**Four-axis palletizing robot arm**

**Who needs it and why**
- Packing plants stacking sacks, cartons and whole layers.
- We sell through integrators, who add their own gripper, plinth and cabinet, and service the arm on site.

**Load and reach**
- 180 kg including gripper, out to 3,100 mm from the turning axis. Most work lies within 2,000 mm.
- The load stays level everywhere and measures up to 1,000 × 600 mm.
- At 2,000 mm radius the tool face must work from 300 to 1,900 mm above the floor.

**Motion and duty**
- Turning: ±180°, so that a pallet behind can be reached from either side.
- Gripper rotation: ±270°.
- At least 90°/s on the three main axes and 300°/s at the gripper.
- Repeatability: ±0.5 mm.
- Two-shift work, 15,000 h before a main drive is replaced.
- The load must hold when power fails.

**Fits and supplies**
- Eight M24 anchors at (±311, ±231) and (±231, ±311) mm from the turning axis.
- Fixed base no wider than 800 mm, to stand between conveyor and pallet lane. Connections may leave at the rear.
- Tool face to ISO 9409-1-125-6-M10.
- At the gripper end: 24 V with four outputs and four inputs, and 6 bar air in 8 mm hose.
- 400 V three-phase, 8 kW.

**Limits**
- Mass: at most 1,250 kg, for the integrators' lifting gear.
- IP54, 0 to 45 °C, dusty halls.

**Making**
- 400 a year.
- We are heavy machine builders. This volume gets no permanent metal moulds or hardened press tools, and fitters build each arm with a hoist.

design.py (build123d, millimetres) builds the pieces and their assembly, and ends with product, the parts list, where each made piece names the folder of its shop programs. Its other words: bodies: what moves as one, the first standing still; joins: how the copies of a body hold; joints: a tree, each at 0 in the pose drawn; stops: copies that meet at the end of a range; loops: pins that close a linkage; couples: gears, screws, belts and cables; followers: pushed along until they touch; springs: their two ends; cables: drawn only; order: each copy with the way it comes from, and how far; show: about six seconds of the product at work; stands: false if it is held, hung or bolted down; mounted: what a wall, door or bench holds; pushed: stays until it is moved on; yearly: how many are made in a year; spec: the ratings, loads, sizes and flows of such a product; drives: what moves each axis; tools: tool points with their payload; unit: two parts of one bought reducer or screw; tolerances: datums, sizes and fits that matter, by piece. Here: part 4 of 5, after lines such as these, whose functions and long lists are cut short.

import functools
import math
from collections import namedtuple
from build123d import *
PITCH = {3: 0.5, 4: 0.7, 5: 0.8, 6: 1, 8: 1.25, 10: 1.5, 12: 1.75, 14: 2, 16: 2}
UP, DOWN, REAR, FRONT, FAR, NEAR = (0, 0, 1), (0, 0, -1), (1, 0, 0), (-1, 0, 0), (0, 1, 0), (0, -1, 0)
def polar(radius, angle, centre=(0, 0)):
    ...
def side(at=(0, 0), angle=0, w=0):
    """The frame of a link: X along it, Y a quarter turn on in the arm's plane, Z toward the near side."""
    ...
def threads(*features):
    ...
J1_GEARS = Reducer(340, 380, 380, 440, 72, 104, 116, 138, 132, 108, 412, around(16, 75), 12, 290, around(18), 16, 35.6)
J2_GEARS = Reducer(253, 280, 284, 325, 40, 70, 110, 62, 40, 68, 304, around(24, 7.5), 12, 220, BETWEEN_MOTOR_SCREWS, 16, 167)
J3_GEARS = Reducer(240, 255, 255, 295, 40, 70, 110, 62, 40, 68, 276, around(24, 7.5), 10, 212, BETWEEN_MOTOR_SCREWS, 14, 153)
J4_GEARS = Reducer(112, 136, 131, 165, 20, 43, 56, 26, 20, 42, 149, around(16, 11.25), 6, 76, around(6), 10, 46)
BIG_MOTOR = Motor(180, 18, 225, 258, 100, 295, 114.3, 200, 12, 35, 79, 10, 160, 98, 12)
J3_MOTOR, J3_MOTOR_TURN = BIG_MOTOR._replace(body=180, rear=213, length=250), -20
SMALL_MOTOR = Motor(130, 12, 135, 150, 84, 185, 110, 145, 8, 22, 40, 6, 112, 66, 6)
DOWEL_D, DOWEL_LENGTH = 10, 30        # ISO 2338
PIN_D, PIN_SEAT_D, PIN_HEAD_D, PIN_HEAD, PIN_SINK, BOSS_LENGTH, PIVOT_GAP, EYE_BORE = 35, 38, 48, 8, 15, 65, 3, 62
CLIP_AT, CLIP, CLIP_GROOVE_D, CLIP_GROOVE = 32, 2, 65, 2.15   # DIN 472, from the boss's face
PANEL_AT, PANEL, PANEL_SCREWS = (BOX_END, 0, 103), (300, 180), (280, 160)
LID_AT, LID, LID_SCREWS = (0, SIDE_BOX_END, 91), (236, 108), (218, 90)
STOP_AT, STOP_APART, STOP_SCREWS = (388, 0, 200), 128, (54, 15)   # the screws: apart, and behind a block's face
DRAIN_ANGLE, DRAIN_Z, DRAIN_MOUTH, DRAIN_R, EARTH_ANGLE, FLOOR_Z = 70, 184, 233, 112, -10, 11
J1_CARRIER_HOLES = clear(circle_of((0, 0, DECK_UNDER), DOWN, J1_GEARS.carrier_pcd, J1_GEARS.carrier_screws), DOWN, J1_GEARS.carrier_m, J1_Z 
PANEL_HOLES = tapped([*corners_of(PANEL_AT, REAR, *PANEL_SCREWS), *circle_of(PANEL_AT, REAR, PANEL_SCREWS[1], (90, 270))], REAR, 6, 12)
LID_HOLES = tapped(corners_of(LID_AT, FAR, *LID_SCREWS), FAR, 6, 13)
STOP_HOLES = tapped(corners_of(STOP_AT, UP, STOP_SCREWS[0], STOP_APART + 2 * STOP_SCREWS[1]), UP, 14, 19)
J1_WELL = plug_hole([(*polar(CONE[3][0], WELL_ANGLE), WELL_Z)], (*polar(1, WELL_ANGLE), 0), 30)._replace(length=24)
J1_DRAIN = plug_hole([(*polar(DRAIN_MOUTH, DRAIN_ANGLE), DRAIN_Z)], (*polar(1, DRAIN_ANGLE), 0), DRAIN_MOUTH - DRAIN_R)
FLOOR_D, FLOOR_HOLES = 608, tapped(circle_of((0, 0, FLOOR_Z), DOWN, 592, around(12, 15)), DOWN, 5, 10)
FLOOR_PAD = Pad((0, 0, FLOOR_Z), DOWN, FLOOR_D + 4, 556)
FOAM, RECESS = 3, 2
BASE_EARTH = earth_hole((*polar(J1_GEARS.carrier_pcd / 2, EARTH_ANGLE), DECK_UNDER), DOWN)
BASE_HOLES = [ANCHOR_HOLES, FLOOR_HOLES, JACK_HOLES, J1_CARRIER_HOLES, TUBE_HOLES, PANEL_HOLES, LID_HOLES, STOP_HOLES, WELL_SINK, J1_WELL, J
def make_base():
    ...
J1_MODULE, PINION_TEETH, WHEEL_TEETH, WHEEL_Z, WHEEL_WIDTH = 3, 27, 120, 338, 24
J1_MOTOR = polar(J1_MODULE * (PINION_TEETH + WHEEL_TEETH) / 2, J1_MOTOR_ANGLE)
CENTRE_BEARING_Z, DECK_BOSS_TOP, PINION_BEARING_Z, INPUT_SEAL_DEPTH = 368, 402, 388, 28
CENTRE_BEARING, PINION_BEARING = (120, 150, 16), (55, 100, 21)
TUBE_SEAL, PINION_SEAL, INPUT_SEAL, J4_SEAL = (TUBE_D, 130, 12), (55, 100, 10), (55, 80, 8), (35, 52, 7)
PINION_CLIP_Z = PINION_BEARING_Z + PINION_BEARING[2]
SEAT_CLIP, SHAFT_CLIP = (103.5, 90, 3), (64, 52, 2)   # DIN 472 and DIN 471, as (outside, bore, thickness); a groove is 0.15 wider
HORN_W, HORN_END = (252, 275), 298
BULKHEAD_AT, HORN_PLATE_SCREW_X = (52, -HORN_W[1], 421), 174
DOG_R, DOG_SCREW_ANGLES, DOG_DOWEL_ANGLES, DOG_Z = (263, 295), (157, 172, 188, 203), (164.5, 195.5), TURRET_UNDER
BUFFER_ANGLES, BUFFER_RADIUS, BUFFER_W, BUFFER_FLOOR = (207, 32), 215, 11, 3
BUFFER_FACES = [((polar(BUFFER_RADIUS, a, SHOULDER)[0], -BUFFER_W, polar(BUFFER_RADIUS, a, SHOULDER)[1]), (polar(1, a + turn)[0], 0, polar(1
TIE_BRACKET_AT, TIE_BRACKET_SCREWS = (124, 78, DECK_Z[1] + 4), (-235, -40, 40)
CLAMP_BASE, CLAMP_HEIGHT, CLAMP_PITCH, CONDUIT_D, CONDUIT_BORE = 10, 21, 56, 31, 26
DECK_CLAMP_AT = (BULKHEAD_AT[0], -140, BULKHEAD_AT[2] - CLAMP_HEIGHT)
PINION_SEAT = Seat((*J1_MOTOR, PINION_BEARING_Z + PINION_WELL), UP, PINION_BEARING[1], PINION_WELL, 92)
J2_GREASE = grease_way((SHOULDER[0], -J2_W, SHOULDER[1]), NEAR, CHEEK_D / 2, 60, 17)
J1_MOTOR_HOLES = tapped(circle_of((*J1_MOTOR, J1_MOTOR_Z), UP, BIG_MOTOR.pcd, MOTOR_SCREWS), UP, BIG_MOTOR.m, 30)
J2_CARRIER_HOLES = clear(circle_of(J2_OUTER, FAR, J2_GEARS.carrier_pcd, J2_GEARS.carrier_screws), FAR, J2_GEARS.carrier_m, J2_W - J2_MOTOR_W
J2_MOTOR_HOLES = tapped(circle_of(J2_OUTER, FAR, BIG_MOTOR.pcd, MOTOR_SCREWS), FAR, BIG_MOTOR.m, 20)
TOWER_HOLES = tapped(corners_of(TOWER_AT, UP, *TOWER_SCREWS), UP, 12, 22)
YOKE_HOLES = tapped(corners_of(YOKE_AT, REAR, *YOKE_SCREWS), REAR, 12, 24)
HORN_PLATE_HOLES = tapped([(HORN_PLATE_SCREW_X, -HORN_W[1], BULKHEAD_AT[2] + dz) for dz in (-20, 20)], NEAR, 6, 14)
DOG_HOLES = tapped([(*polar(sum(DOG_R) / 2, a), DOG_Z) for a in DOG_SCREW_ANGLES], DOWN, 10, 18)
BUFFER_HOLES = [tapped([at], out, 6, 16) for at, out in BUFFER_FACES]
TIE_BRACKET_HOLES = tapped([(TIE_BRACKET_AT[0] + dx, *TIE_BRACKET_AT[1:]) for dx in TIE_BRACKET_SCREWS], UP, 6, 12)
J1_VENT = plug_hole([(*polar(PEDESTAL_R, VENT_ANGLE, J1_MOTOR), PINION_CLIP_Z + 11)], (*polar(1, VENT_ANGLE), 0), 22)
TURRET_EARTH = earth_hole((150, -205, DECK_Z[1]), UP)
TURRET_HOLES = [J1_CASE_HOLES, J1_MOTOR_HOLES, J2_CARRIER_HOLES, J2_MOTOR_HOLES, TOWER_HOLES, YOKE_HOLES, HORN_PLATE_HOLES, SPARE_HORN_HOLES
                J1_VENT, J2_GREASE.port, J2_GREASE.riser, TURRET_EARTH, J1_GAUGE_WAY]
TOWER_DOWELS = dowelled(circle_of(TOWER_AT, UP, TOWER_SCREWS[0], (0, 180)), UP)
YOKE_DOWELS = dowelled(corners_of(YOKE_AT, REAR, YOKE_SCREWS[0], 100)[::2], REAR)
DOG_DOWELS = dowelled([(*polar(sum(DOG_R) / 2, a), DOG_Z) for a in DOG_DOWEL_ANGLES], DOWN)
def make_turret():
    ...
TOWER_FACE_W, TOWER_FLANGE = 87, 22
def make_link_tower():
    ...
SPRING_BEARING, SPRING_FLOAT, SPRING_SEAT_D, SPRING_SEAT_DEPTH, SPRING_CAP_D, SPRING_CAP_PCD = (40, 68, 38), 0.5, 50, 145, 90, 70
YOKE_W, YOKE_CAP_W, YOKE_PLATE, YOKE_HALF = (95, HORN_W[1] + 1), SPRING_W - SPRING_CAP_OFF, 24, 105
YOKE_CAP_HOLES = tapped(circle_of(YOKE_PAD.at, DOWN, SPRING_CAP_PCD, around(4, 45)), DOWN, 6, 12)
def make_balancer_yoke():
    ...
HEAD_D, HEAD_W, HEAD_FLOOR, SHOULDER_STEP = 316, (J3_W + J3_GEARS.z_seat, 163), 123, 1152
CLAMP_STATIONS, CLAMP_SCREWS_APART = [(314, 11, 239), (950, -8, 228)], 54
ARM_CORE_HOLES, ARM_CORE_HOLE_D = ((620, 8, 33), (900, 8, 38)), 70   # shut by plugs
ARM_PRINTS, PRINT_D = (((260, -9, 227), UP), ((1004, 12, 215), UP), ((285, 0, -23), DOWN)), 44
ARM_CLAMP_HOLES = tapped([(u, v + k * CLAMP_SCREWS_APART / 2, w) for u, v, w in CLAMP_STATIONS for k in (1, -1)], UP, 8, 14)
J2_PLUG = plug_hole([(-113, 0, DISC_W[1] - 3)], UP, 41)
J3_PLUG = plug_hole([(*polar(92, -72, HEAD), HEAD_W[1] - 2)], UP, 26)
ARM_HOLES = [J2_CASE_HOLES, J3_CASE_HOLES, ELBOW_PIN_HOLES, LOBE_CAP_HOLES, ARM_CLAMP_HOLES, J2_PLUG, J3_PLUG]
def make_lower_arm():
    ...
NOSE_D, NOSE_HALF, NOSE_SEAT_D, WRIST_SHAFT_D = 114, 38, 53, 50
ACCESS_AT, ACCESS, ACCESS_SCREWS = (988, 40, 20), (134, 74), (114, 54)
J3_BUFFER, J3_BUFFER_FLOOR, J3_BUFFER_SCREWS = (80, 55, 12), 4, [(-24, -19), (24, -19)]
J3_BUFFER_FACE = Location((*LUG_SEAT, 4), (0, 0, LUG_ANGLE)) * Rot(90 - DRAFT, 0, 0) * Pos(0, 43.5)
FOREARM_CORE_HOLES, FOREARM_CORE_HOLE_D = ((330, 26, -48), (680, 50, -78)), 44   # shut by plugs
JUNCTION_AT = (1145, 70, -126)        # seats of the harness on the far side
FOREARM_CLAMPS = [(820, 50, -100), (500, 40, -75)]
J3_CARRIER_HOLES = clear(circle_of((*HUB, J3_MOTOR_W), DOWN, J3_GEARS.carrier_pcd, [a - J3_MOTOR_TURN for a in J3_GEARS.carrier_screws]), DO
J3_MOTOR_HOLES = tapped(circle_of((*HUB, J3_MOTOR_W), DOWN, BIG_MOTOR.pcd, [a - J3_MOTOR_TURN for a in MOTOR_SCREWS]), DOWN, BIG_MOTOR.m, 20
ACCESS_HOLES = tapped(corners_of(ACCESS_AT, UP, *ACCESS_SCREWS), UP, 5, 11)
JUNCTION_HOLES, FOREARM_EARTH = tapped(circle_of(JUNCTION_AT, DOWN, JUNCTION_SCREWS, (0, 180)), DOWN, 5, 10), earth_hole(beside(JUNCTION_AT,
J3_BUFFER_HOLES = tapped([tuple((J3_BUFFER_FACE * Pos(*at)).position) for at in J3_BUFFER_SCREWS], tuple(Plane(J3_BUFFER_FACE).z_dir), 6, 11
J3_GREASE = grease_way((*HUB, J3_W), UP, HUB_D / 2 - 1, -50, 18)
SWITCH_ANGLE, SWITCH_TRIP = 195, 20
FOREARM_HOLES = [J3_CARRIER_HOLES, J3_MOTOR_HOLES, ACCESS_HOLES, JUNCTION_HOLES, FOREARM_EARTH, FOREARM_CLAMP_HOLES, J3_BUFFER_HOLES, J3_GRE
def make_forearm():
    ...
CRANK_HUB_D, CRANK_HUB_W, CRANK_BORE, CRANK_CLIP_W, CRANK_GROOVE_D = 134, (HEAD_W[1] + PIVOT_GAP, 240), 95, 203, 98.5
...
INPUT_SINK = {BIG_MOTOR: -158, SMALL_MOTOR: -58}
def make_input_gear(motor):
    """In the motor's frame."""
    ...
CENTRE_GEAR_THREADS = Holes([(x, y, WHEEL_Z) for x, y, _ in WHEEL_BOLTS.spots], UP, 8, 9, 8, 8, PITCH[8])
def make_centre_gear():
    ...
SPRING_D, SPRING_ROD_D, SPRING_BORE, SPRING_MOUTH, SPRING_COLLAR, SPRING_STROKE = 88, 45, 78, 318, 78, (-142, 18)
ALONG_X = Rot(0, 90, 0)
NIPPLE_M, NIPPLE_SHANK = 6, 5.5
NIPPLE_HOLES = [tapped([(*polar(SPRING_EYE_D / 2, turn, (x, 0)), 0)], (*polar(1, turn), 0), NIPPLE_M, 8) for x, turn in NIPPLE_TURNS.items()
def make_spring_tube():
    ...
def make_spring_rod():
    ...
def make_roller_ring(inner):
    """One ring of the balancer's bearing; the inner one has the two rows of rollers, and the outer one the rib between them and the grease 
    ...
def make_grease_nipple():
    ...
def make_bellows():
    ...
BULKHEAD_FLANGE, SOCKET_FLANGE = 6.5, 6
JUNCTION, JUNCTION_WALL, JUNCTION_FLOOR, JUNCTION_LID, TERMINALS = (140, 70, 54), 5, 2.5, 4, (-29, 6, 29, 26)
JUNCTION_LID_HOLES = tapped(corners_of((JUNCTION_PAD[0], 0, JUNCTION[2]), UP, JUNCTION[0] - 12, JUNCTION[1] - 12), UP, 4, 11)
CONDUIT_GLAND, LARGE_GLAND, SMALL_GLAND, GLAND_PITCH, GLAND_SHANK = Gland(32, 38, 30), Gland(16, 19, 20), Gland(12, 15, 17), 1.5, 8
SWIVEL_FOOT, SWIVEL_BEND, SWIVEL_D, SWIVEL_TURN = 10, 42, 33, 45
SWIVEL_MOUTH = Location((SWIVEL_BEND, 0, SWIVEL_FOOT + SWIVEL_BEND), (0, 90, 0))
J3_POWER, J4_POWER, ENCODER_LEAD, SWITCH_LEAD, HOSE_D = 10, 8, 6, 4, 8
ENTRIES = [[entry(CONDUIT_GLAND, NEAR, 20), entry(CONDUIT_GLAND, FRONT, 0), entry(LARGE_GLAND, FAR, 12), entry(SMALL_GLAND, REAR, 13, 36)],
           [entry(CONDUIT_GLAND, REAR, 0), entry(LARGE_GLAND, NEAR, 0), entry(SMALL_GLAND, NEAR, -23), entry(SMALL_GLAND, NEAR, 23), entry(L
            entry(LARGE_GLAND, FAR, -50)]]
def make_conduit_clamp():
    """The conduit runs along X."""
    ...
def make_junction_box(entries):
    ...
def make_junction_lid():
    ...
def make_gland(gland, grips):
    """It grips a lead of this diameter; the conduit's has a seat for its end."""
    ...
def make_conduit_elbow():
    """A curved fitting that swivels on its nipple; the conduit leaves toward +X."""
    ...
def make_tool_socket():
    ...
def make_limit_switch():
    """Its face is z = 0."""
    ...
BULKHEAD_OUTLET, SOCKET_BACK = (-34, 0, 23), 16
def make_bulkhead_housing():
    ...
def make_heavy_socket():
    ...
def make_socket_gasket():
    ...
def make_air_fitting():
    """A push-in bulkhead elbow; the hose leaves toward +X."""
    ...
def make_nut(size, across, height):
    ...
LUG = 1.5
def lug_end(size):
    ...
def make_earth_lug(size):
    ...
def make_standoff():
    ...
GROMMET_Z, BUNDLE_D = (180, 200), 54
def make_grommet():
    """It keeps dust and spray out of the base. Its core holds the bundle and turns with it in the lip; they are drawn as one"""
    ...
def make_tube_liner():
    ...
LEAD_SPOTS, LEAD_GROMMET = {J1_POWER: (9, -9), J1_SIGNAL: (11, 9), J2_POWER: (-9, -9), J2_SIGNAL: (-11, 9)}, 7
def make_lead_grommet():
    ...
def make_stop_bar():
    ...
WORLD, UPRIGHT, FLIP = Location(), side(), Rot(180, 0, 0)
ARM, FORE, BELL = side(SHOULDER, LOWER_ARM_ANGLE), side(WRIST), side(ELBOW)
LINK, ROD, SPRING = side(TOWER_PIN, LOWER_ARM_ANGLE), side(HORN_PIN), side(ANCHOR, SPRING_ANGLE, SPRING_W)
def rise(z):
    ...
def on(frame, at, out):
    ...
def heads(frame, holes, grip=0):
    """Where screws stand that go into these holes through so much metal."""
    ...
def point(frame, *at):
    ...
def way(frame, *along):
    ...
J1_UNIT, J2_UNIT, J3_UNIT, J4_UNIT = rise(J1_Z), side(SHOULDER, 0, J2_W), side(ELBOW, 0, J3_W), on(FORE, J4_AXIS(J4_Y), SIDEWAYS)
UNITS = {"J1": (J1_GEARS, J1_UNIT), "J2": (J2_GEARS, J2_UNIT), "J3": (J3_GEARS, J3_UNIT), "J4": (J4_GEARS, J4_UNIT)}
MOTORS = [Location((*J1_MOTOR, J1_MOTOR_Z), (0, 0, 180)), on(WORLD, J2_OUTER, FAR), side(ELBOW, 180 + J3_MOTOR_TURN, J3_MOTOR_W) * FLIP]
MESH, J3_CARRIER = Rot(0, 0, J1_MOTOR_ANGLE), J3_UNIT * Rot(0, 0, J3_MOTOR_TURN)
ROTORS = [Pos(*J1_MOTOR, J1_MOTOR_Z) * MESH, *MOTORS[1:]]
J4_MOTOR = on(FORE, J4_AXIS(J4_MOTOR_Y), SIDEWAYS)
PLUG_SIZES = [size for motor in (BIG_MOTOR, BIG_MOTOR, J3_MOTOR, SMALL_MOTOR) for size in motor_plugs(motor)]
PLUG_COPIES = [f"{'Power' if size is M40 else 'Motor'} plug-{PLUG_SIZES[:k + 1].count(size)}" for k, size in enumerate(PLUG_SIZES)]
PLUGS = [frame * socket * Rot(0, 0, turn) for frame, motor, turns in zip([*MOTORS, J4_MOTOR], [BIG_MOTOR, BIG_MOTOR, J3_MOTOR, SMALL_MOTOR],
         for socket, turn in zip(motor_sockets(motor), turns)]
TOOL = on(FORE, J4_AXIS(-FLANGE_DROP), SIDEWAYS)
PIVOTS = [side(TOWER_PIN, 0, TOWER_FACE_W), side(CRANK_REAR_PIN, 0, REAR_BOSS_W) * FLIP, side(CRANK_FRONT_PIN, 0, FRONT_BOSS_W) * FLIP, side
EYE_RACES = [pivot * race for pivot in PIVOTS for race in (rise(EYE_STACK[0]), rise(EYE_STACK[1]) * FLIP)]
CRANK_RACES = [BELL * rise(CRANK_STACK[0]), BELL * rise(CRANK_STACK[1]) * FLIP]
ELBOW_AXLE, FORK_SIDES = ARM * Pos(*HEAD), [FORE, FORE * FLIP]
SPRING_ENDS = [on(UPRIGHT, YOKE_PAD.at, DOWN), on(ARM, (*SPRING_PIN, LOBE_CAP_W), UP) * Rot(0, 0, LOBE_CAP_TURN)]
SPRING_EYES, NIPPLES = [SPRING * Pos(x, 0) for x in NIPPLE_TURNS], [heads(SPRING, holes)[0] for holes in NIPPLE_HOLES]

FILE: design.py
STOPS = [Location(STOP_AT, (0, 0, turn)) * Pos(0, STOP_APART / 2) for turn in (180, 0)]
SLIDER = side(STOP_AT[::2], 0, -FINGER_LEFT)
PANEL_FACE, LID_FACE, FLOOR_FACE = on(WORLD, PANEL_AT, REAR), on(WORLD, LID_AT, FAR), on(WORLD, FLOOR_PAD.at, DOWN)
PANEL_OUT = PANEL_FACE * rise(CONNECTOR_PLATE.thick)
EARTH = PANEL_FACE * Pos(*EARTH_AT) * FLIP * Rot(0, 0, 180)
LID_OUT = LID_FACE * rise(BATTERY_LID.thick)
BOARD_FACE = LID_OUT * FLIP * rise(STANDOFF)
HORN_FACE = on(WORLD, BULKHEAD_AT, NEAR)
BULKHEAD = HORN_FACE * rise(HORN_PLATE.thick)
ARM_BRACKETS = [ARM * Location(at, (0, 0, turn)) for at, turn in zip(CLAMP_STATIONS, (0, 180))]
ELBOW_BRACKET = BELL * Location(CRANK_BRACKET_AT, (0, 0, CRANK_BRACKET_ANGLE))
CLAMPS = [*[bracket * Location((*TAIL, ARM_BRACKET.thick), (0, 0, TAIL_ANGLE)) for bracket in ARM_BRACKETS],
          ELBOW_BRACKET * folded(CRANK_BRACKET) * Location((*CRANK_CLAMP, BRACKET), (0, 0, CRANK_CLAMP_TURN)), *[on(FORE, at, DOWN) for at in FOREARM_CLAMPS],
          Location(DECK_CLAMP_AT, (0, 0, -90))]
# A round dowel locates the tower and the yoke, and its spigot the flange; each is clocked by a diamond pin, whose relief looks at that dowel or spigot.
DOWELS = [place for holes, count in ((TOWER_DOWELS, 1), (YOKE_DOWELS, 1), (DOG_DOWELS, 2)) for place in heads(WORLD, holes, -DOWEL_LENGTH / 2)[:count]]
DIAMOND_PINS = [frame * Plane(holes.spots[-1], Vector(partner) - Vector(holes.spots[-1]), holes.out).location * rise(-DOWEL_LENGTH / 2)
                for frame, holes, partner in ((WORLD, TOWER_DOWELS, TOWER_DOWELS.spots[0]), (WORLD, YOKE_DOWELS, YOKE_DOWELS.spots[0]), (TOOL, FLANGE_DOWEL, (0, 0, FLANGE_HEIGHT)))]
TICK_FACE = TOOL * rise(TICK_PLATE_Z - TICK_PLATE[1] / 2)
JUNCTIONS = [on(FORE, JUNCTION_AT, DOWN), on(FORE, WRIST_JUNCTION_AT, DOWN)]
PORTS = [heads(box, hole)[0] for box, entries in zip(JUNCTIONS, ENTRIES) for hole in entries]
# name: gland, what it grips, ports
GLANDS = {"Conduit gland": (CONDUIT_GLAND, CONDUIT_D, (1, 4)), "J3 power gland": (LARGE_GLAND, J3_POWER, (2,)), "Cable gland": (LARGE_GLAND, J4_POWER, (5, 8, 9)),
          "Encoder gland": (SMALL_GLAND, ENCODER_LEAD, (3, 6)), "Switch gland": (SMALL_GLAND, SWITCH_LEAD, (7,))}
SWIVEL = PORTS[0] * Rot(0, 0, SWIVEL_TURN)
SWITCH_FACE = NOSE_D / 2 + SWITCH_GAP
SWITCH = on(FORE, (*polar(SWITCH_FACE, SWITCH_ANGLE), 0), (*polar(1, SWITCH_ANGLE), 0))
BONDS = [*[heads(WORLD, holes)[0] * Rot(0, 0, turn) for holes, turn in ((BASE_EARTH, -EARTH_ANGLE), (TURRET_EARTH, 180))], *[heads(FORE, holes, JUNCTION_FLOOR)[0] for holes in (FOREARM_EARTH, WRIST_EARTH)]]
# A wear ring is clipped round each of the conduit's two free bows: body, place and heading. Its rib lies in a corrugation; both are left out
BOWS, WEAR_RING = [("lower arm", (-255, -394, 640), (0.06, 0.2, 0.98)), ("bell crank", (432, -293, 1775), (-0.04, 0.15, 0.99))], (CONDUIT_D, 38, 12)
LEAD_GRIP = Pos(TIE_BRACKET_AT) * folded(TIE_BRACKET) * Pos(*LEAD_HOLE[:2])
HOSE_FACE = FORE * Pos(HOSE_PAD_AT) * rise(-BRACKET)
FITTINGS = [PANEL_OUT * Pos(*AIR_AT, AIR_SEAL[2]) * Rot(0, 0, -90), *[HOSE_FACE * folded(HOSE_BRACKET) * Pos(*at, BRACKET) for at in HOSE_FITTINGS]]
GREASE_PLUGS = [*heads(WORLD, J1_WELL, -3), *heads(WORLD, J1_DRAIN, -2), *heads(WORLD, J1_VENT), *heads(ARM, J2_PLUG), *heads(WORLD, J2_GREASE.port), *heads(ARM, J3_PLUG), *heads(FORE, J3_GREASE.port),
                *heads(FORE, J4_VENT), *heads(TOOL, J4_PLUG, 1)]

# name: size, length, places. All are of class 12.9 and, but for the earth screws, set with threadlocker, which also seals their threads.
SCREWS = {
    "J1 carrier screw": (16, 55, heads(WORLD, J1_CARRIER_HOLES)),
    "J1 case screw": (12, 50, heads(J1_UNIT, case_bolts(J1_GEARS))),
    "J2 carrier screw": (16, 70, heads(WORLD, J2_CARRIER_HOLES)),
    "J2 case screw": (12, 50, heads(J2_UNIT, case_bolts(J2_GEARS))),
    "J3 carrier screw": (14, 60, heads(FORE, J3_CARRIER_HOLES)),
    "J3 case screw": (10, 50, heads(J3_UNIT, case_bolts(J3_GEARS))),
    "J4 case screw": (6, 35, [J4_UNIT * Pos(*polar(J4_GEARS.case_pcd / 2, a), J4_GEARS.z_flange) * FLIP for a in J4_GEARS.case_screws if a not in ZERO_SCREWS]),
    "Zero block screw": (6, 45, heads(J4_UNIT * rise(J4_GEARS.z_flange) * FLIP, ZERO_BOLTS)),
    "Flange screw": (10, 30, heads(TOOL, FLANGE_BOLTS)),
    "Motor screw": (12, 35, [*heads(WORLD, J1_MOTOR_HOLES, BIG_MOTOR.flange), *heads(WORLD, J2_MOTOR_HOLES, BIG_MOTOR.flange), *heads(FORE, J3_MOTOR_HOLES, BIG_MOTOR.flange)]),
    "J4 motor screw": (8, 25, heads(FORE, J4_MOTOR_HOLES, SMALL_MOTOR.flange)),
    "Input gear screw": (12, 100, [rotor * rise(INPUT_SINK[BIG_MOTOR]) * FLIP for rotor in ROTORS[1:]]),
    "J4 input gear screw": (6, 30, [J4_MOTOR * rise(INPUT_SINK[SMALL_MOTOR]) * FLIP]),
    "Wheel screw": (8, 20, heads(MESH * rise(WHEEL_Z), WHEEL_BOLTS)),
    "Tube screw": (6, 20, heads(WORLD, TUBE_BOLTS)),
    "Tower screw": (12, 40, heads(WORLD, TOWER_HOLES, TOWER_FLANGE)),
    "Yoke screw": (12, 45, heads(WORLD, YOKE_HOLES, YOKE_PLATE)),
    "Balancer cap screw": (6, 16, [head for end in SPRING_ENDS for head in heads(end, SPRING_CAP_BOLTS)]),
    "Pin screw": (10, 25, [pivot * rise(EYE_STACK[1] + PIN_WASHER) for pivot in PIVOTS]),
    "Elbow pin screw": (8, 25, heads(ELBOW_AXLE, ELBOW_PIN_BOLTS)),
    "Elbow screw": (12, 30, [BELL * rise(CRANK_STACK[1] + ELBOW_WASHER)]),
    "Wrist cover screw": (6, 16, [head for fork in FORK_SIDES for head in heads(fork * rise(FORK_W[1]), WRIST_COVER_BOLTS)]),
    "Dog screw": (10, 40, heads(WORLD, DOG_HOLES, DOG_THICK)),
    "Stop screw": (14, 45, heads(WORLD, STOP_HOLES, STOP_HEIGHT - STOP_SINK)),
    "Buffer screw": (6, 16, [head for holes in BUFFER_HOLES for head in heads(WORLD, holes, BUFFER_FLOOR)]),
    "J3 buffer screw": (6, 12, heads(FORE, J3_BUFFER_HOLES, J3_BUFFER_FLOOR)),
    "Tick plate screw": (3, 12, heads(TICK_FACE, TICK_PLATE_BOLTS)),
    "Panel screw": (6, 12, heads(WORLD, PANEL_HOLES, CONNECTOR_PLATE.thick)),
    "Socket screw": (4, 12, heads(PANEL_FACE, CONNECTOR_PLATE.taps[0], GASKET_SQUEEZED + SOCKET_FLANGE)),
    "Earth stud": (8, 16, [PANEL_OUT * Pos(*EARTH_AT, EARTH_SEAL[2])]),
    "Bond screw": (6, 12, [bond * rise(BOND_LOCK[2] + LUG) for bond in BONDS]),
    "Floor screw": (5, 10, heads(WORLD, FLOOR_HOLES, FLOOR_COVER.thick)),
    "Lid screw": (6, 12, heads(WORLD, LID_HOLES, BATTERY_LID.thick)),
    "Board screw": (3, 6, [BOARD_FACE * Pos(x, y, BOARD_THICK) for x, y, _ in frame_of(BOARD_SCREWS, 0)]),
    "Access screw": (5, 12, heads(FORE, ACCESS_HOLES, ACCESS_COVER.thick)),
    "Horn plate screw": (6, 16, heads(WORLD, HORN_PLATE_HOLES, HORN_PLATE.thick)),
    "Bulkhead screw": (5, 12, [BULKHEAD * Pos(*at, BULKHEAD_FLANGE) for at in BULKHEAD_SCREWS]),
    "Tie bracket screw": (6, 12, heads(WORLD, TIE_BRACKET_HOLES, BRACKET)),
    "Bracket screw": (8, 16, [*heads(ARM, ARM_CLAMP_HOLES, ARM_BRACKET.thick), *heads(BELL, CRANK_HOLES, BRACKET)]),
    "Clamp screw": (5, 16, [clamp * Pos(0, k * CLAMP_PITCH / 2, CLAMP_BASE) for clamp in CLAMPS[:2] + CLAMPS[3:] for k in (1, -1)]),
    "Crank clamp screw": (5, 20, [CLAMPS[2] * Pos(0, k * CLAMP_PITCH / 2, CLAMP_BASE) for k in (1, -1)]),
    "Junction screw": (5, 10, [*heads(FORE, JUNCTION_HOLES, JUNCTION_FLOOR), *heads(FORE, WRIST_JUNCTION_HOLES, JUNCTION_FLOOR)]),

    "Junction lid screw": (4, 12, [head for box in JUNCTIONS for head in heads(box, JUNCTION_LID_HOLES, JUNCTION_LID)]),
    "Hose bracket screw": (6, 12, heads(FORE, HOSE_HOLES, BRACKET)),
}


def screws(name):
    size, length, places = SCREWS[name]
    return [place * make_screw(size, length) for place in places]


def placed(places, piece):
    return [place * piece for place in places]


def glands(name):
    gland, grips, ports = GLANDS[name]
    return placed([PORTS[k] for k in ports], make_gland(gland, grips))


def case_ring(name):
    gears, unit = UNITS[name]
    return unit * rise(gears.z_seat + CASE_RING_Z) * make_o_ring(gears.spigot - 5)


def carrier_ring(name):
    gears, unit = UNITS[name]
    return unit * rise(FACE_GROOVE[1] / 2) * make_o_ring(face_ring(gears) + 1)


if __name__ == "__main__":
    assembly = Compound(children=[
        WORLD * make_base(),  # Base-1
        WORLD * make_cable_tube(),  # Cable tube-1
        rise(TUBE_RING_Z) * make_o_ring(TUBE_GROOVE[0]),  # Tube O-ring-1
        PANEL_FACE * rise(-RECESS) * make_connector_gasket(),  # Connector gasket-1
        PANEL_FACE * make_connector_plate(),  # Connector plate-1
        *placed([PANEL_OUT * Pos(*at) for at in SOCKET_AT], make_socket_gasket()),  # Socket gasket
        *placed([PANEL_OUT * Pos(*at, GASKET_SQUEEZED) for at in SOCKET_AT], make_heavy_socket()),  # Base socket
        PANEL_OUT * Pos(*EARTH_AT) * make_ring(*EARTH_SEAL),  # Earth seal-1
        PANEL_OUT * Pos(*AIR_AT) * make_ring(*AIR_SEAL),  # Air seal-1
        EARTH * make_ring(*EARTH_LOCK),  # Earth lock washer-1
        EARTH * rise(EARTH_LOCK[2]) * make_earth_lug(8),  # Earth lug-1
        EARTH * rise(EARTH_LOCK[2] + LUG) * make_nut(8, 13, 6.8),  # Earth nut-1
        FLOOR_FACE * rise(-RECESS) * make_floor_gasket(),  # Floor gasket-1
        FLOOR_FACE * make_floor_cover(),  # Floor cover-1
        rise(GROMMET_Z[0]) * make_grommet(),  # Cable grommet-1
        rise(TUBE_TOP) * make_tube_liner(),  # Tube liner-1
        LID_FACE * rise(-RECESS) * make_lid_gasket(),  # Lid gasket-1
        LID_FACE * make_battery_lid(),  # Battery lid-1
        *placed([LID_OUT * FLIP * Pos(x, y) for x, y, _ in frame_of(BOARD_SCREWS, 0)], make_standoff()),  # Standoff
        BOARD_FACE * make_battery_board(),  # Battery board-1
        *placed(STOPS, make_stop_block()),  # Stop block
        *placed([on(stop, STOP_GUIDE.at, NEAR) for stop in STOPS], make_stop_buffer()),  # Stop buffer
        SLIDER * Pos(0, STOP_BAR_Z, -STOP_BAR / 2) * make_stop_bar(),  # Stop bar-1
        SLIDER * make_stop_finger(),  # Stop finger-1
        # J1
        J1_UNIT * make_reducer_carrier(J1_GEARS),  # J1 reducer carrier-1
        J1_UNIT * make_reducer_case(J1_GEARS),  # J1 reducer case-1
        MESH * make_centre_gear(),  # J1 centre gear-1
        case_ring("J1"),  # J1 case O-ring-1
        carrier_ring("J1"),  # J1 carrier O-ring-1
        MESH * rise(WHEEL_Z) * make_j1_wheel(),  # J1 wheel-1
        rise(CENTRE_BEARING_Z) * make_ball_ring(*CENTRE_BEARING, True),  # Centre bearing inner-1
        rise(CENTRE_BEARING_Z) * make_ball_ring(*CENTRE_BEARING, False),  # Centre bearing outer-1
        rise(DECK_BOSS_TOP) * FLIP * make_lip_seal(*TUBE_SEAL),  # Tube seal-1
        ROTORS[0] * make_j1_pinion(),  # J1 pinion-1
        ROTORS[0] * rise(PINION_SHOULDER) * make_ball_ring(*PINION_BEARING, True),  # Pinion bearing inner-1
        ROTORS[0] * rise(PINION_SHOULDER) * make_ball_ring(*PINION_BEARING, False),  # Pinion bearing outer-1
        Pos(*J1_MOTOR, PINION_CLIP_Z) * make_circlip(*SHAFT_CLIP),  # Pinion circlip-1
        Pos(*J1_MOTOR, PINION_CLIP_Z) * make_circlip(*SEAT_CLIP),  # Seat circlip-1
        Pos(PINION_SEAT.at) * rise(-1) * FLIP * make_lip_seal(*PINION_SEAL),  # Pinion seal-1
        WORLD * make_turret(),  # Turret-1
        rise(DOG_Z - DOG_THICK) * make_j1_dog(),  # J1 dog-1
        *placed([on(WORLD, *face) for face in BUFFER_FACES], make_buffer()),  # J2 buffer
        UPRIGHT * make_link_tower(),  # Link tower-1
        UPRIGHT * make_balancer_yoke(),  # Balancer yoke-1
        *placed(DOWELS, make_dowel()),  # Dowel
        *placed(DIAMOND_PINS, make_diamond_pin()),  # Diamond pin
        # The motors of J1, J2 and J3
        *placed(MOTORS[:2], make_motor_frame(BIG_MOTOR)),  # Motor frame
        *placed(MOTORS[:2], make_motor_stator(BIG_MOTOR)),  # Motor stator
        *placed(ROTORS[:2], make_motor_rotor(BIG_MOTOR)),  # Motor rotor
        *placed([motor * rise(z) for motor in MOTORS[:2] for z, *_ in motor_bearings(BIG_MOTOR)], make_motor_bearing(BIG_MOTOR)),  # Motor bearing
        *placed(MOTORS[:2], make_motor_brake(BIG_MOTOR)),  # Motor brake
        *placed(MOTORS[:2], make_motor_encoder(BIG_MOTOR)),  # Motor encoder
        MOTORS[2] * make_motor_frame(J3_MOTOR),  # J3 motor frame-1
        MOTORS[2] * make_motor_stator(J3_MOTOR),  # J3 motor stator-1
        ROTORS[2] * make_motor_rotor(J3_MOTOR),  # J3 motor rotor-1
        *placed([MOTORS[2] * rise(z) for z, *_ in motor_bearings(J3_MOTOR)], make_motor_bearing(J3_MOTOR)),  # J3 motor bearing
        MOTORS[2] * make_motor_brake(J3_MOTOR),  # J3 motor brake-1
        MOTORS[2] * make_motor_encoder(J3_MOTOR),  # J3 motor encoder-1
        *placed(ROTORS, make_key(BIG_MOTOR)),  # Motor key
        ROTORS[1] * make_input_gear(BIG_MOTOR),  # J2 input gear-1
        ROTORS[2] * make_input_gear(BIG_MOTOR),  # J3 input gear-1
        *placed([motor * rise(-INPUT_SEAL_DEPTH + INPUT_SEAL[2]) * FLIP for motor in MOTORS[1:]], make_lip_seal(*INPUT_SEAL)),  # Input seal
        # J2 and the balancer
        J2_UNIT * make_open_carrier(J2_GEARS),  # J2 reducer carrier-1
        J2_UNIT * make_cycloid_discs(J2_GEARS),  # J2 reducer discs-1
        J2_UNIT * make_reducer_case(J2_GEARS),  # J2 reducer case-1
        case_ring("J2"),  # J2 case O-ring-1
        carrier_ring("J2"),  # J2 carrier O-ring-1
        ARM * make_lower_arm(),  # Lower arm-1
        *placed([ARM * Pos(at) for at in ARM_CORE_HOLES], make_core_plug(ARM_CORE_HOLE_D)),  # Arm plug
        *placed([on(ARM, at, out) * FLIP for at, out in ARM_PRINTS], make_core_plug(PRINT_D)),  # Core plug
        SPRING * make_spring_rod(),  # Balancer rod-1
        SPRING * make_spring_tube(),  # Balancer tube-1
        SPRING * ALONG_X * rise(SPRING_COLLAR) * make_bellows(),  # Balancer bellows-1
        *placed(SPRING_EYES, make_roller_ring(False)),  # Balancer bearing
        *placed(SPRING_EYES, make_roller_ring(True)),  # Balancer bearing inner
        *placed(NIPPLES, make_grease_nipple()),  # Grease nipple
        *placed([end * FLIP for end in SPRING_ENDS], make_balancer_bush()),  # Balancer bush
        *placed([end * FLIP for end in SPRING_ENDS], make_balancer_pin()),  # Balancer pin
        *placed(SPRING_ENDS, make_balancer_cap()),  # Balancer cap
        # J3
        J3_CARRIER * make_open_carrier(J3_GEARS),  # J3 reducer carrier-1
        J3_CARRIER * make_cycloid_discs(J3_GEARS),  # J3 reducer discs-1
        J3_UNIT * make_reducer_case(J3_GEARS),  # J3 reducer case-1
        case_ring("J3"),  # J3 case O-ring-1
        carrier_ring("J3"),  # J3 carrier O-ring-1
        FORE * make_forearm(),  # Forearm-1
        *placed([FORE * Pos(at) for at in FOREARM_CORE_HOLES], make_core_plug(FOREARM_CORE_HOLE_D)),  # Forearm plug
        on(FORE, ACCESS_AT, UP) * make_access_cover(),  # Access cover-1
        FORE * J3_BUFFER_FACE * make_j3_buffer(),  # J3 buffer-1
        # Bell crank and the two levelling rods
        ELBOW_AXLE * make_elbow_pin(),  # Elbow pin-1
        BELL * rise(HEAD_W[1]) * make_ring(*CRANK_SLEEVE),  # Crank sleeve-1
        BELL * rise(CRANK_HUB_W[0] + 1) * make_lip_seal(*CRANK_SEAL),  # Crank seal-1
        *placed(CRANK_RACES, make_cone(CRANK_BEARING)),  # Crank cone
        *placed(CRANK_RACES, make_cup(CRANK_BEARING)),  # Crank cup
        BELL * rise(CRANK_CLIP_W - CRANK_CLIP / 2) * make_circlip(CRANK_GROOVE_D, CRANK_BORE - 10, CRANK_CLIP),  # Crank circlip-1
        BELL * rise(CRANK_CLIP_W - CRANK_CLIP / 2) * make_ring(*CRANK_SHIM),  # Crank shim-1
        BELL * rise(CRANK_STACK[1]) * make_elbow_washer(),  # Elbow washer-1
        BELL * rise(CRANK_HUB_W[1]) * make_elbow_cap(),  # Elbow cap-1
        BELL * make_bell_crank(),  # Bell crank-1
        LINK * make_rear_link(),  # Rear link-1
        ROD * make_upper_rod(),  # Upper rod-1
        *placed(PIVOTS, make_rod_pin()),  # Rod pin
        *placed(PIVOTS, make_ring(*EYE_SLEEVE)),  # Eye sleeve
        *placed([pivot * rise(PIVOT_GAP + 1) for pivot in PIVOTS], make_lip_seal(*EYE_SEAL)),  # Eye seal
        *placed(EYE_RACES, make_cone(EYE_BEARING)),  # Eye cone
        *placed(EYE_RACES, make_cup(EYE_BEARING)),  # Eye cup
        *placed([pivot * rise(CLIP_AT - CLIP / 2) for pivot in PIVOTS], make_circlip(CLIP_GROOVE_D, EYE_BORE - 8, CLIP)),  # Eye circlip
        *placed([pivot * rise(CLIP_AT - CLIP / 2) for pivot in PIVOTS], make_ring(*EYE_SHIM)),  # Eye shim
        *placed([pivot * rise(EYE_STACK[1]) for pivot in PIVOTS], make_pin_washer()),  # Pin washer
        *placed([pivot * rise(PIVOT_GAP + LINK_EYE) for pivot in PIVOTS[:2]], make_link_cap()),  # Link cap
        *placed([pivot * rise(PIVOT_GAP + ROD_EYE) for pivot in PIVOTS[2:]], make_rod_cap()),  # Rod cap
        *placed([pivot * FLIP * rise(BOSS_LENGTH) for pivot in PIVOTS], make_rod_cap()),  # Boss cap
        # Wrist and J4
        FORE * make_wrist_housing(),  # Wrist housing-1
        FORE * make_wrist_shaft(),  # Wrist shaft-1
        FORK_SIDES[1] * rise(NOSE_HALF) * make_ring(*WRIST_SLEEVE),  # Wrist sleeve-1
        *placed([fork * rise(FORK_W[0] + 2) for fork in FORK_SIDES], make_lip_seal(*WRIST_SEAL)),  # Wrist seal
        *placed([fork * rise(WRIST_STACK[0]) for fork in FORK_SIDES], make_cone(WRIST_BEARING)),  # Wrist cone
        *placed([fork * rise(WRIST_STACK[0]) for fork in FORK_SIDES], make_cup(WRIST_BEARING)),  # Wrist cup
        *placed([fork * rise(WRIST_STACK[1]) for fork in FORK_SIDES], make_ring(*WRIST_SHIM)),  # Wrist shim
        *placed([fork * rise(FORK_W[1]) for fork in FORK_SIDES], make_wrist_cover()),  # Wrist cover
        J4_UNIT * make_reducer_carrier(J4_GEARS),  # J4 reducer carrier-1
        J4_UNIT * make_reducer_case(J4_GEARS),  # J4 reducer case-1
        case_ring("J4"),  # J4 case O-ring-1
        carrier_ring("J4"),  # J4 carrier O-ring-1
        J4_UNIT * rise(J4_GEARS.z_flange) * FLIP * make_zero_block(),  # J4 zero block-1
        TOOL * make_tool_flange(),  # Tool flange-1
        TICK_FACE * make_tick_plate(),  # J4 tick plate-1
        J4_MOTOR * make_motor_frame(SMALL_MOTOR),  # J4 motor frame-1
        J4_MOTOR * make_motor_stator(SMALL_MOTOR),  # J4 motor stator-1
        J4_MOTOR * make_motor_rotor(SMALL_MOTOR),  # J4 motor rotor-1
        *placed([J4_MOTOR * rise(z) for z, *_ in motor_bearings(SMALL_MOTOR)], make_motor_bearing(SMALL_MOTOR)),  # J4 motor bearing
        J4_MOTOR * make_motor_brake(SMALL_MOTOR),  # J4 motor brake-1
        J4_MOTOR * make_motor_encoder(SMALL_MOTOR),  # J4 motor encoder-1
        J4_MOTOR * make_key(SMALL_MOTOR),  # J4 motor key-1
        J4_MOTOR * make_input_gear(SMALL_MOTOR),  # J4 input gear-1
        on(FORE, J4_SEAL_SEAT.at, UNDERSIDE) * rise(-J4_SEAL_SEAT.depth) * make_lip_seal(*J4_SEAL),  # J4 input seal-1
        # Harness fittings and plugs
        Pos(TIE_BRACKET_AT) * make_tie_bracket(),  # Tie bracket-1
        LEAD_GRIP * make_lead_grommet(),  # Lead grommet-1
        *placed(BONDS, make_ring(*BOND_LOCK)),  # Bond washer
        *placed([bond * rise(BOND_LOCK[2]) for bond in BONDS], make_earth_lug(6)),  # Bond lug
        HORN_FACE * make_horn_plate(),  # Horn plate-1
        BULKHEAD * make_bulkhead_housing(),  # Bulkhead housing-1
        *placed(ARM_BRACKETS, make_arm_bracket()),  # Arm bracket
        ELBOW_BRACKET * make_crank_bracket(),  # Crank bracket-1
        HOSE_FACE * make_hose_bracket(),  # Hose bracket-1
        *placed(CLAMPS, make_conduit_clamp()),  # Conduit clamp
        *placed([head * rise(-CLAMP_BASE - BRACKET) * FLIP for head in SCREWS["Crank clamp screw"][2]], make_nut(5, 8, 4.7)),  # Clamp nut
        *placed([on(WORLD, at, heading) * rise(-WEAR_RING[2] / 2) for _, at, heading in BOWS], make_ring(*WEAR_RING)),  # Conduit ring
        JUNCTIONS[0] * make_junction_box(ENTRIES[0]),  # Junction box-1
        JUNCTIONS[1] * make_junction_box(ENTRIES[1]),  # Wrist junction box-1
        *placed([box * rise(JUNCTION[2]) for box in JUNCTIONS], make_junction_lid()),  # Junction lid
        SWIVEL * make_conduit_elbow(),  # Conduit elbow-1
        *glands("Conduit gland"),  # Conduit gland
        *glands("J3 power gland"),  # J3 power gland
        *glands("Cable gland"),  # Cable gland
        *glands("Encoder gland"),  # Encoder gland
        *glands("Switch gland"),  # Switch gland
        PORTS[-1] * make_tool_socket(),  # Tool socket-1
        SWITCH * make_limit_switch(),  # Limit switch-1
        SWITCH * rise(POST_R[1] - SWITCH_FACE) * make_nut(SWITCH_M, 24, 4),  # Switch nut-1
        *placed([plug for plug, size in zip(PLUGS, PLUG_SIZES) if size is M40], make_motor_plug(M40)),  # Power plug
        *placed([plug for plug, size in zip(PLUGS, PLUG_SIZES) if size is M23], make_motor_plug(M23)),  # Motor plug
        *placed(FITTINGS, make_air_fitting()),  # Air fitting
        *placed([fitting * rise(-grip) * FLIP for fitting, grip in zip(FITTINGS, (AIR_SEAL[2] + CONNECTOR_PLATE.thick, BRACKET, BRACKET))], make_nut(AIR_M, 21, 7)),  # Fitting nut

        *placed(GREASE_PLUGS, make_grease_plug()),  # Grease plug
        # Screws
        *screws("J1 carrier screw"),  # J1 carrier screw
        *screws("J1 case screw"),  # J1 case screw
        *screws("J2 carrier screw"),  # J2 carrier screw
        *screws("J2 case screw"),  # J2 case screw
        *screws("J3 carrier screw"),  # J3 carrier screw
        *screws("J3 case screw"),  # J3 case screw
        *screws("J4 case screw"),  # J4 case screw
        *screws("Zero block screw"),  # Zero block screw
        *screws("Flange screw"),  # Flange screw
        *screws("Motor screw"),  # Motor screw
        *screws("J4 motor screw"),  # J4 motor screw
        *screws("Input gear screw"),  # Input gear screw
        *screws("J4 input gear screw"),  # J4 input gear screw
        *screws("Wheel screw"),  # Wheel screw
        *screws("Tube screw"),  # Tube screw
        *screws("Tower screw"),  # Tower screw
        *screws("Yoke screw"),  # Yoke screw
        *screws("Balancer cap screw"),  # Balancer cap screw
        *screws("Pin screw"),  # Pin screw
        *screws("Elbow pin screw"),  # Elbow pin screw
        *screws("Elbow screw"),  # Elbow screw
        *screws("Wrist cover screw"),  # Wrist cover screw
        *screws("Dog screw"),  # Dog screw
        *screws("Stop screw"),  # Stop screw
        *screws("Buffer screw"),  # Buffer screw
        *screws("J3 buffer screw"),  # J3 buffer screw
        *screws("Tick plate screw"),  # Tick plate screw
        *screws("Panel screw"),  # Panel screw
        *screws("Socket screw"),  # Socket screw
        *screws("Earth stud"),  # Earth stud
        *screws("Bond screw"),  # Bond screw
        *screws("Floor screw"),  # Floor screw
        *screws("Lid screw"),  # Lid screw
        *screws("Board screw"),  # Board screw
        *screws("Access screw"),  # Access screw
        *screws("Horn plate screw"),  # Horn plate screw
        *screws("Bulkhead screw"),  # Bulkhead screw
        *screws("Tie bracket screw"),  # Tie bracket screw
        *screws("Bracket screw"),  # Bracket screw
        *screws("Clamp screw"),  # Clamp screw
        *screws("Crank clamp screw"),  # Crank clamp screw
        *screws("Junction screw"),  # Junction screw
        *screws("Junction lid screw"),  # Junction lid screw
        *screws("Hose bracket screw"),  # Hose bracket screw
    ])


# ---------------------------------------------------------------- product
def made(name, material, finish, *features, **more):
    return {name: {"folder": name.lower().replace(" ", "_"), "material": material, "finish": finish, **({"threads": threads(*features)} if features else {}), **more}}


def bought(name, what, finish="steel", grams=None, **more):
    return {name: {"bought": what, "finish": finish, **({"grams": grams} if grams else {}), **more}}


def male(d, pitch, frame, z0, z1):
    return {"male": True, "d": d, "pitch": pitch, "from": point(frame, 0, 0, z0), "to": point(frame, 0, 0, z1)}


def motor_pieces(name, motor, what, grams):
    extra = {"frame": {"threads": [male(*plug[:2], socket, SOCKET_HIGH, 2) for socket, plug in zip(motor_sockets(motor), motor_plugs(motor))]}, "rotor": {"threads": threads(shaft_tip(motor))}}
    finishes = {"frame": "#262626 paint", "stator": "copper", "rotor": "steel", "bearing": "steel", "brake": "blackened steel", "encoder": "green plastic"}
    return {k: v for (part, finish), g in zip(finishes.items(), grams) for k, v in bought(f"{name} {part}", what, finish, g, **extra.get(part, {})).items()}


def reducer_pieces(name, grams, finish="steel"):
    gears = UNITS[name][0]
    return {**bought(f"{name} reducer case", REDUCERS[name], finish, grams[0]), **bought(f"{name} reducer carrier", REDUCERS[name], "steel", grams[1], threads=threads(carrier_threads(gears))),
            **bought(f"{name} case O-ring", f"ORING {gears.spigot - 5}x{CORD}", RUBBER), **bought(f"{name} carrier O-ring", f"ORING {face_ring(gears) + 1}x{CORD}", RUBBER)}


def lip_seal(name, size):
    return bought(name, "radial shaft seal DIN 3760 {} x {} x {}".format(*size), RUBBER, material="rubber NBR")


def taper_bearing(name, what):
    return {**bought(f"{name} cone", f"taper roller bearing {what}"), **bought(f"{name} cup", f"taper roller bearing {what}")}


def ring(name, what, size):
    return bought(name, "{} {:.0f} x {:g} x {:g}".format(what, *size))


def some(name, *numbers):
    return [f"{name}-{n}" for n in numbers]


def each(*names):
    return [f"{name}-{k + 1}" for name in names for k in range(len(SCREWS[name][2]) if name in SCREWS else 1)]


def pair(name, k):
    return some(name, 2 * k - 1, 2 * k)


def run_of(name, k, count):
    return some(name, *range((k - 1) * count + 1, k * count + 1))


def motor_parts(k, *parts):
    return [f"Motor {part}-{k}" if k < 3 else f"J{k} motor {part}-1" for part in parts]


def motor_case(k):
    return motor_parts(k, "frame", "stator", "brake", "encoder") + (pair("Motor bearing", k) if k < 3 else pair(f"J{k} motor bearing", 1))


def bond(k):
    return [f"Bond {part}-{k}" for part in ("washer", "lug", "screw")]


def motor_side(k):
    return motor_case(k) + PLUG_COPIES[2 * k - 2:2 * k] + run_of("Motor screw", k, 4)


def gland_copies(k):
    """Those of a box, by port."""
    return {port: f"{name}-{n}" for name, (_, _, ports) in GLANDS.items() for n, port in enumerate(ports, 1) if (port < len(ENTRIES[0])) == (k == 1)}


def box_side(k):
    return [f"Junction lid-{k}", *pair("Junction screw", k), *run_of("Junction lid screw", k, 4), *gland_copies(k).values()]


def pin_side(k):
    return [f"{name}-{k}" for name in ("Rod pin", "Eye sleeve", "Eye shim", "Pin washer", "Pin screw", "Boss cap")] + pair("Eye cone", k)


def eye_side(k):
    return [f"Eye seal-{k}", f"Eye circlip-{k}", *pair("Eye cup", k), EYE_CAPS[k - 1]]


def hinge(name, parent, child, at, axis, **more):
    return {"name": name, "type": "hinge", "on": parent, "moves": child, "at": list(at), "axis": list(axis), **more}


def put(copies, source=None, travel=60, **more):
    return {"put": [copies] if isinstance(copies, str) else copies, **({"from": list(source), "travel": travel} if source else {}), **more}


def drive_in(name, *numbers, extra=5):
    """Steps that drive these screws, each along its own axis."""
    size, length, places = SCREWS[name]
    ways = {}
    for n in numbers or range(1, len(places) + 1):
        ways.setdefault(tuple(way(places[n - 1], *UP)), []).append(f"{name}-{n}")
    return [put(copies, source, length + extra) for source, copies in ways.items()]


def group(name, *steps):
    return {"group": name, "steps": list(steps)}


def fill_eye(k):
    """On the bench; the seal keeps the inner cone in."""
    inward, outward = way(PIVOTS[k - 1], *DOWN), way(PIVOTS[k - 1], *UP)
    return [put(f"Eye circlip-{k}", outward), put(f"Eye cup-{2 * k - 1}", inward), put(f"Eye cup-{2 * k}", outward), put(f"Eye cone-{2 * k - 1}", inward), put(f"Eye seal-{k}", inward)]


def press_pin(k):
    """On the bench, before the rod goes on."""
    inward, outward = way(PIVOTS[k - 1], *DOWN), way(PIVOTS[k - 1], *UP)
    return [put(f"Rod pin-{k}", inward, 125), put(f"Eye sleeve-{k}", outward), put(f"Boss cap-{k}", inward, 20)]


def close_eye(k):
    outward = way(PIVOTS[k - 1], *UP)
    return [*[put(copy, outward, 50) for copy in (f"Eye shim-{k}", f"Eye cone-{2 * k}", f"Pin washer-{k}")], *drive_in("Pin screw", k), put(EYE_CAPS[k - 1], outward, 20)]


def fit_plugs(k):
    return [put(PLUG_COPIES[n - 1], way(PLUGS[n - 1], *UP), 20) for n in (2 * k - 1, 2 * k)]


def fit_glands(k):
    return [put(copy, way(PORTS[port], *UP), 12) for port, copy in gland_copies(k).items()]


def fit_bond(k):
    return [put(copy, way(BONDS[k - 1], *UP), 20 if k < 3 else JUNCTION[2] + 10) for copy in bond(k)]


def direct_motor(k):
    return [put(f"Input seal-{k - 1}", FAR),
            group(f"motor {k}", put(motor_case(k) + motor_parts(k, "rotor")), put(f"Motor key-{k}", way(ROTORS[k - 1], *REAR), 10), put(f"J{k} input gear-1", NEAR, 90), *drive_in("Input gear screw", k - 1)),
            put(f"@motor {k}", FAR, 200), *drive_in("Motor screw", *range(4 * k - 3, 4 * k + 1))]


def cable(d, *stations, finish="#161616 rubber"):
    """Stations are (body, point, direction); without a direction the cable heads from the point before to the one after."""
    points = [Vector(station[1]) for station in stations]
    ways = [Vector(station[2]) if len(station) > 2 else (points[k] - points[k - 1]).normalized() + (points[k + 1] - points[k]).normalized() for k, station in enumerate(stations)]
    return {"d": d, "finish": finish, "through": [[station[0], list(station[1]), [round(v, 3) for v in heading.normalized()]] for station, heading in zip(stations, ways)]}


def at_plug(body, n):
    return body, point(PLUGS[n - 1], *PLUG_SIZES[n - 1].outlet), way(PLUGS[n - 1], *FRONT)


def in_clamp(body, n, sense):
    return [(body, point(CLAMPS[n - 1], k * sense * 14, 0, CLAMP_HEIGHT), way(CLAMPS[n - 1], sense, 0, 0)) for k in (-1, 1)]


def at_port(body, k, depths, sense=1):
    """Along the axis of a box's port, at these distances out from its wall; sense -1 runs into the box."""
    return [(body, point(PORTS[k], 0, 0, z), way(PORTS[k], 0, 0, sense)) for z in depths[::sense]]


def in_conduit_gland(body, k, sense):
    return at_port(body, k, (6, CONDUIT_GLAND.high), sense)


def from_terminals(body, k):
    """From the terminal block, straight out through a gland."""
    hole = [*ENTRIES[0], *ENTRIES[1]][k]
    x, y, _ = hole.spots[0]
    return at_port(body, k, ({REAR: TERMINALS[2] - x, NEAR: y - TERMINALS[1], FAR: TERMINALS[3] - y}[hole.out], LARGE_GLAND.high))


def round_the_elbow(x, y):
    """From the end of the conduit to the terminal block, so far off the fitting's middle."""
    bend = [Location((SWIVEL_BEND, 0, SWIVEL_FOOT), (0, angle, 0)) * Pos(-SWIVEL_BEND, 0) for angle in (60, 30, 0)]
    return [("forearm", point(SWIVEL * place, x, y, 0), way(SWIVEL * place, *DOWN)) for place in (SWIVEL_MOUTH * rise(6), SWIVEL_MOUTH, *bend, rise(-JUNCTION[1] / 2 - TERMINALS[1]))]


def from_socket(n, along):
    return "base", point(PANEL_OUT, SOCKET_AT[n - 1][0] + along, SOCKET_AT[n - 1][1], GASKET_SQUEEZED - SOCKET_BACK), FRONT


def into_conduit(x, z):
    """Just above the cable tube, the leads of the arm enter their conduit."""
    return "turret", (CONDUIT_MOUTH[0] + x, CONDUIT_MOUTH[1] + x / 2, CONDUIT_MOUTH[2] + z), (0.45, -0.9, -0.1)


def up_the_tube(lead, z, top):
    """From the cable room, at height z, through the middle of J1."""
    x, y, _ = lead
    return [("base", (x + GROMMET_Z[0] - 4 - z, y, z), FRONT), ("base", (x, y, GROMMET_Z[0] - 4), UP), ("base", (x, y, GROMMET_Z[1] + 4), UP), ("turret", (x, y, top), UP)]


def in_grip(lead):
    return [("turret", point(LEAD_GRIP, *LEAD_SPOTS[lead], k * LEAD_GROMMET), FAR) for k in (1, -1)]


def earth_lead(k, *stations):
    lug = BONDS[k - 1] * rise(BOND_LOCK[2])
    return cable(5, *stations, (stations[0][0], point(lug, *lug_end(6)), way(lug, *FRONT)), finish=GREEN_YELLOW)


def at_horn(x, z):
    return [("turret", (BULKHEAD_AT[0] + x, 22 - HORN_W[0], BULKHEAD_AT[2] + z), NEAR), ("turret", point(BULKHEAD, x, z, 0), NEAR)]


CONDUIT_MOUTH = (34, -68, 429)
WHITE, BLACK, RUBBER, GREEN_YELLOW = "#ececec paint", "#202020 paint", "black rubber", "#9bb020 plastic"
IRON, PLAIN, TOUGH, CARBON, ALLOY, CASE, WEAR, LIGHT = "ductile iron", "mild steel S235", "structural steel S355", "steel C45", "alloy steel 42CrMo4", "case-hardening steel 16MnCr5", "wear steel 450 HB", "aluminium 6061-T6"
REDUCERS = {"J1": "hollow cycloidal reducer, 3100 N m, 35.6:1, with main bearings and seal", "J2": "cycloidal reducer, 4900 N m, 167:1, with seal and main bearings for 11 kN m of tilt and 40 kN",
            "J3": "cycloidal reducer, 3700 N m, 153:1, with main bearings and seal", "J4": "cycloidal reducer, 400 N m, 46:1, with main bearings and seal"}
BALANCER = "nitrogen gas spring 28.6 kN, 160 stroke, with boot, eyes and filling valve"
ROLLER_BEARING = "sealed two-row full-complement roller bearing SL04 5008, {} x {} x {}, with grease groove, 79 kN dynamic".format(*SPRING_BEARING)
GROUND_SHIM = "ground bearing shim, from a set in steps of 0.02,"
EYE_CAPS = [*some("Link cap", 1, 2), *some("Rod cap", 1, 2)]
PAINTED_OVER = ("Wrist cover screw", "Access screw", "J4 case screw", "Tower screw", "Dog screw", "Stop screw", "Panel screw")

product = {
    "name": "Four-axis palletizing robot, 180 kg, 3100 mm reach",
    "yearly": 400,
    "pieces": {
        **made("Base", IRON, WHITE, *BASE_HOLES), **made("Turret", IRON, WHITE, *TURRET_HOLES), **made("Link tower", IRON, WHITE), **made("Balancer yoke", IRON, WHITE, YOKE_CAP_HOLES),
        **made("Lower arm", IRON, WHITE, *ARM_HOLES), **made("Forearm", IRON, WHITE, *FOREARM_HOLES), **made("Bell crank", IRON, WHITE, CRANK_HOLES), **made("Rear link", IRON, WHITE, LINK_HOLES),
        **made("Upper rod", IRON, WHITE), **made("Wrist housing", IRON, WHITE, *WRIST_HOLES),
        **made("Rod pin", ALLOY, "steel", ROD_PIN_THREAD), **made("Elbow pin", ALLOY, "steel", ELBOW_PIN_THREAD), **made("Wrist shaft", ALLOY, "steel", WRIST_SHAFT_THREAD),
        **made("Balancer pin", ALLOY, "steel", SPRING_PIN_THREAD), **made("Balancer bush", CARBON, "blackened steel"),
        **made("Pin washer", CARBON, "blackened steel"), **made("Elbow washer", CARBON, "blackened steel"), **made("Cable tube", CARBON, "blackened steel"),
        **made("Rod cap", LIGHT, WHITE), "Boss cap": made("Rod cap", LIGHT, WHITE)["Rod cap"], **made("Link cap", LIGHT, WHITE), **made("Elbow cap", LIGHT, WHITE),
        **made("Wrist cover", CARBON, WHITE), **made("Balancer cap", CARBON, "blackened steel"), **made("Tool flange", CARBON, "blackened steel", TOOL_HOLES, J4_PLUG, TICK_PLATE_HOLES),
        **made("J1 wheel", ALLOY, "steel"), **made("J1 pinion", CASE, "steel"),
        **made("J1 dog", WEAR, WHITE), **made("Stop block", CARBON, WHITE), **made("Stop finger", TOUGH, WHITE), **made("Stop buffer", "rubber NBR", RUBBER),
        **made("J4 zero block", LIGHT, "aluminium"), **made("J4 tick plate", LIGHT, "aluminium"),
        **made("Connector plate", PLAIN, WHITE, *CONNECTOR_PLATE.taps), **made("Battery lid", PLAIN, WHITE), **made("Floor cover", PLAIN, WHITE), **made("Access cover", PLAIN, WHITE),
        **made("Connector gasket", "foam", RUBBER), **made("Lid gasket", "foam", RUBBER), **made("Floor gasket", "foam", RUBBER),
        **made("Horn plate", PLAIN, BLACK, *HORN_PLATE.taps), **made("Arm bracket", PLAIN, BLACK, *ARM_BRACKET.taps), **made("Crank bracket", PLAIN, BLACK),
        **made("Tie bracket", PLAIN, BLACK), **made("Hose bracket", PLAIN, BLACK), **made("Battery board", "FR4", "green"),
        # Drives
        **motor_pieces("Motor", BIG_MOTOR, "AC servo motor 400 V 7 kW 45 N m, 180 frame, with 24 V brake, safety-rated absolute encoder and thermal protector", (7000, 11500, 7000, 350, 2600, 200)),
        **motor_pieces("J3 motor", J3_MOTOR, "AC servo motor 400 V 5.5 kW 35 N m, 180 frame, with 24 V brake, absolute encoder and thermal protector", (6100, 9700, 6100, 300, 2400, 200)),
        **motor_pieces("J4 motor", SMALL_MOTOR, "AC servo motor 400 V 2 kW 9.5 N m, 130 frame, with 24 V brake, absolute encoder and thermal protector", (2300, 3500, 1900, 100, 900, 200)),
        **reducer_pieces("J1", (36000, 39000)), **reducer_pieces("J2", (19000, 28500)), **reducer_pieces("J3", (12000, 24500), WHITE), **reducer_pieces("J4", (3000, 3800), WHITE),
        **bought("J2 reducer discs", REDUCERS["J2"], grams=8000), **bought("J3 reducer discs", REDUCERS["J3"], grams=7000),
        **bought("J1 centre gear", REDUCERS["J1"], grams=4500, threads=threads(CENTRE_GEAR_THREADS)),
        **bought("J2 input gear", REDUCERS["J2"], grams=1500), **bought("J3 input gear", REDUCERS["J3"], grams=1500), **bought("J4 input gear", REDUCERS["J4"], grams=200),
        **bought("Motor key", "parallel key DIN 6885 A 10 x 8"), **bought("J4 motor key", "parallel key DIN 6885 A 6 x 6"),
        **bought("Balancer rod", BALANCER, "chrome", 3700, threads=threads(NIPPLE_HOLES[0])), **bought("Balancer tube", BALANCER, "#262626 paint", 5700, threads=threads(NIPPLE_HOLES[1])),
        **bought("Balancer bellows", BALANCER, RUBBER, 150, material="rubber CR"), **bought("J2 buffer", "polyurethane buffer 38 x 20 on a steel washer", "#e6e6e6 plastic", material="TPU"),
        **bought("J3 buffer", "polyurethane buffer pad {} x {} x {} on a steel plate, two sunk holes".format(*J3_BUFFER), "#e6e6e6 plastic", material="TPU"),
        # Bearings, seals and rings
        **taper_bearing("Eye", "32007, 35 x 62 x 18"), **taper_bearing("Crank", "32012, 60 x 95 x 23"), **taper_bearing("Wrist", "32010, 50 x 80 x 20"),
        **{f"Centre bearing {part}": {"bought": "ball bearing 6824, 120 x 150 x 16", "finish": "steel"} for part in ("inner", "outer")},
        **{f"Pinion bearing {part}": {"bought": "ball bearing 6211, 55 x 100 x 21", "finish": "steel"} for part in ("inner", "outer")},
        **bought("Balancer bearing", ROLLER_BEARING), **bought("Balancer bearing inner", ROLLER_BEARING),
        **bought("Grease nipple", "flush grease nipple DIN 3405 A M6", "zinc steel", threads=[male(NIPPLE_M, PITCH[NIPPLE_M], WORLD, 0, -NIPPLE_SHANK)]), "Dowel": {"bought": f"ISO2338 {DOWEL_D}x{DOWEL_LENGTH}"},
        **bought("Diamond pin", f"hardened and ground diamond dowel pin {DOWEL_D} x {DOWEL_LENGTH}, shank p6, head f7"),
        **lip_seal("Eye seal", EYE_SEAL), **lip_seal("Crank seal", CRANK_SEAL), **lip_seal("Wrist seal", WRIST_SEAL), **lip_seal("Tube seal", TUBE_SEAL), **lip_seal("Pinion seal", PINION_SEAL),
        **lip_seal("Input seal", INPUT_SEAL), **lip_seal("J4 input seal", J4_SEAL), **bought("Tube O-ring", f"ORING {TUBE_GROOVE[0]}x{CORD}", RUBBER),
        **ring("Eye sleeve", "ground seal sleeve", EYE_SLEEVE), **ring("Crank sleeve", "ground seal sleeve", CRANK_SLEEVE), **ring("Wrist sleeve", "ground seal sleeve", WRIST_SLEEVE),
        **ring("Eye shim", GROUND_SHIM, EYE_SHIM), **ring("Crank shim", GROUND_SHIM, CRANK_SHIM), **bought("Wrist shim", f"{GROUND_SHIM} 63 x 80 x 1"),
        **bought("Pinion circlip", "circlip DIN 471 55 x 2", "blackened steel"), **bought("Seat circlip", "circlip DIN 472 100 x 3", "blackened steel"),
        **bought("Eye circlip", "circlip DIN 472 62 x 2", "blackened steel"), **bought("Crank circlip", "circlip DIN 472 95 x 3", "blackened steel"),
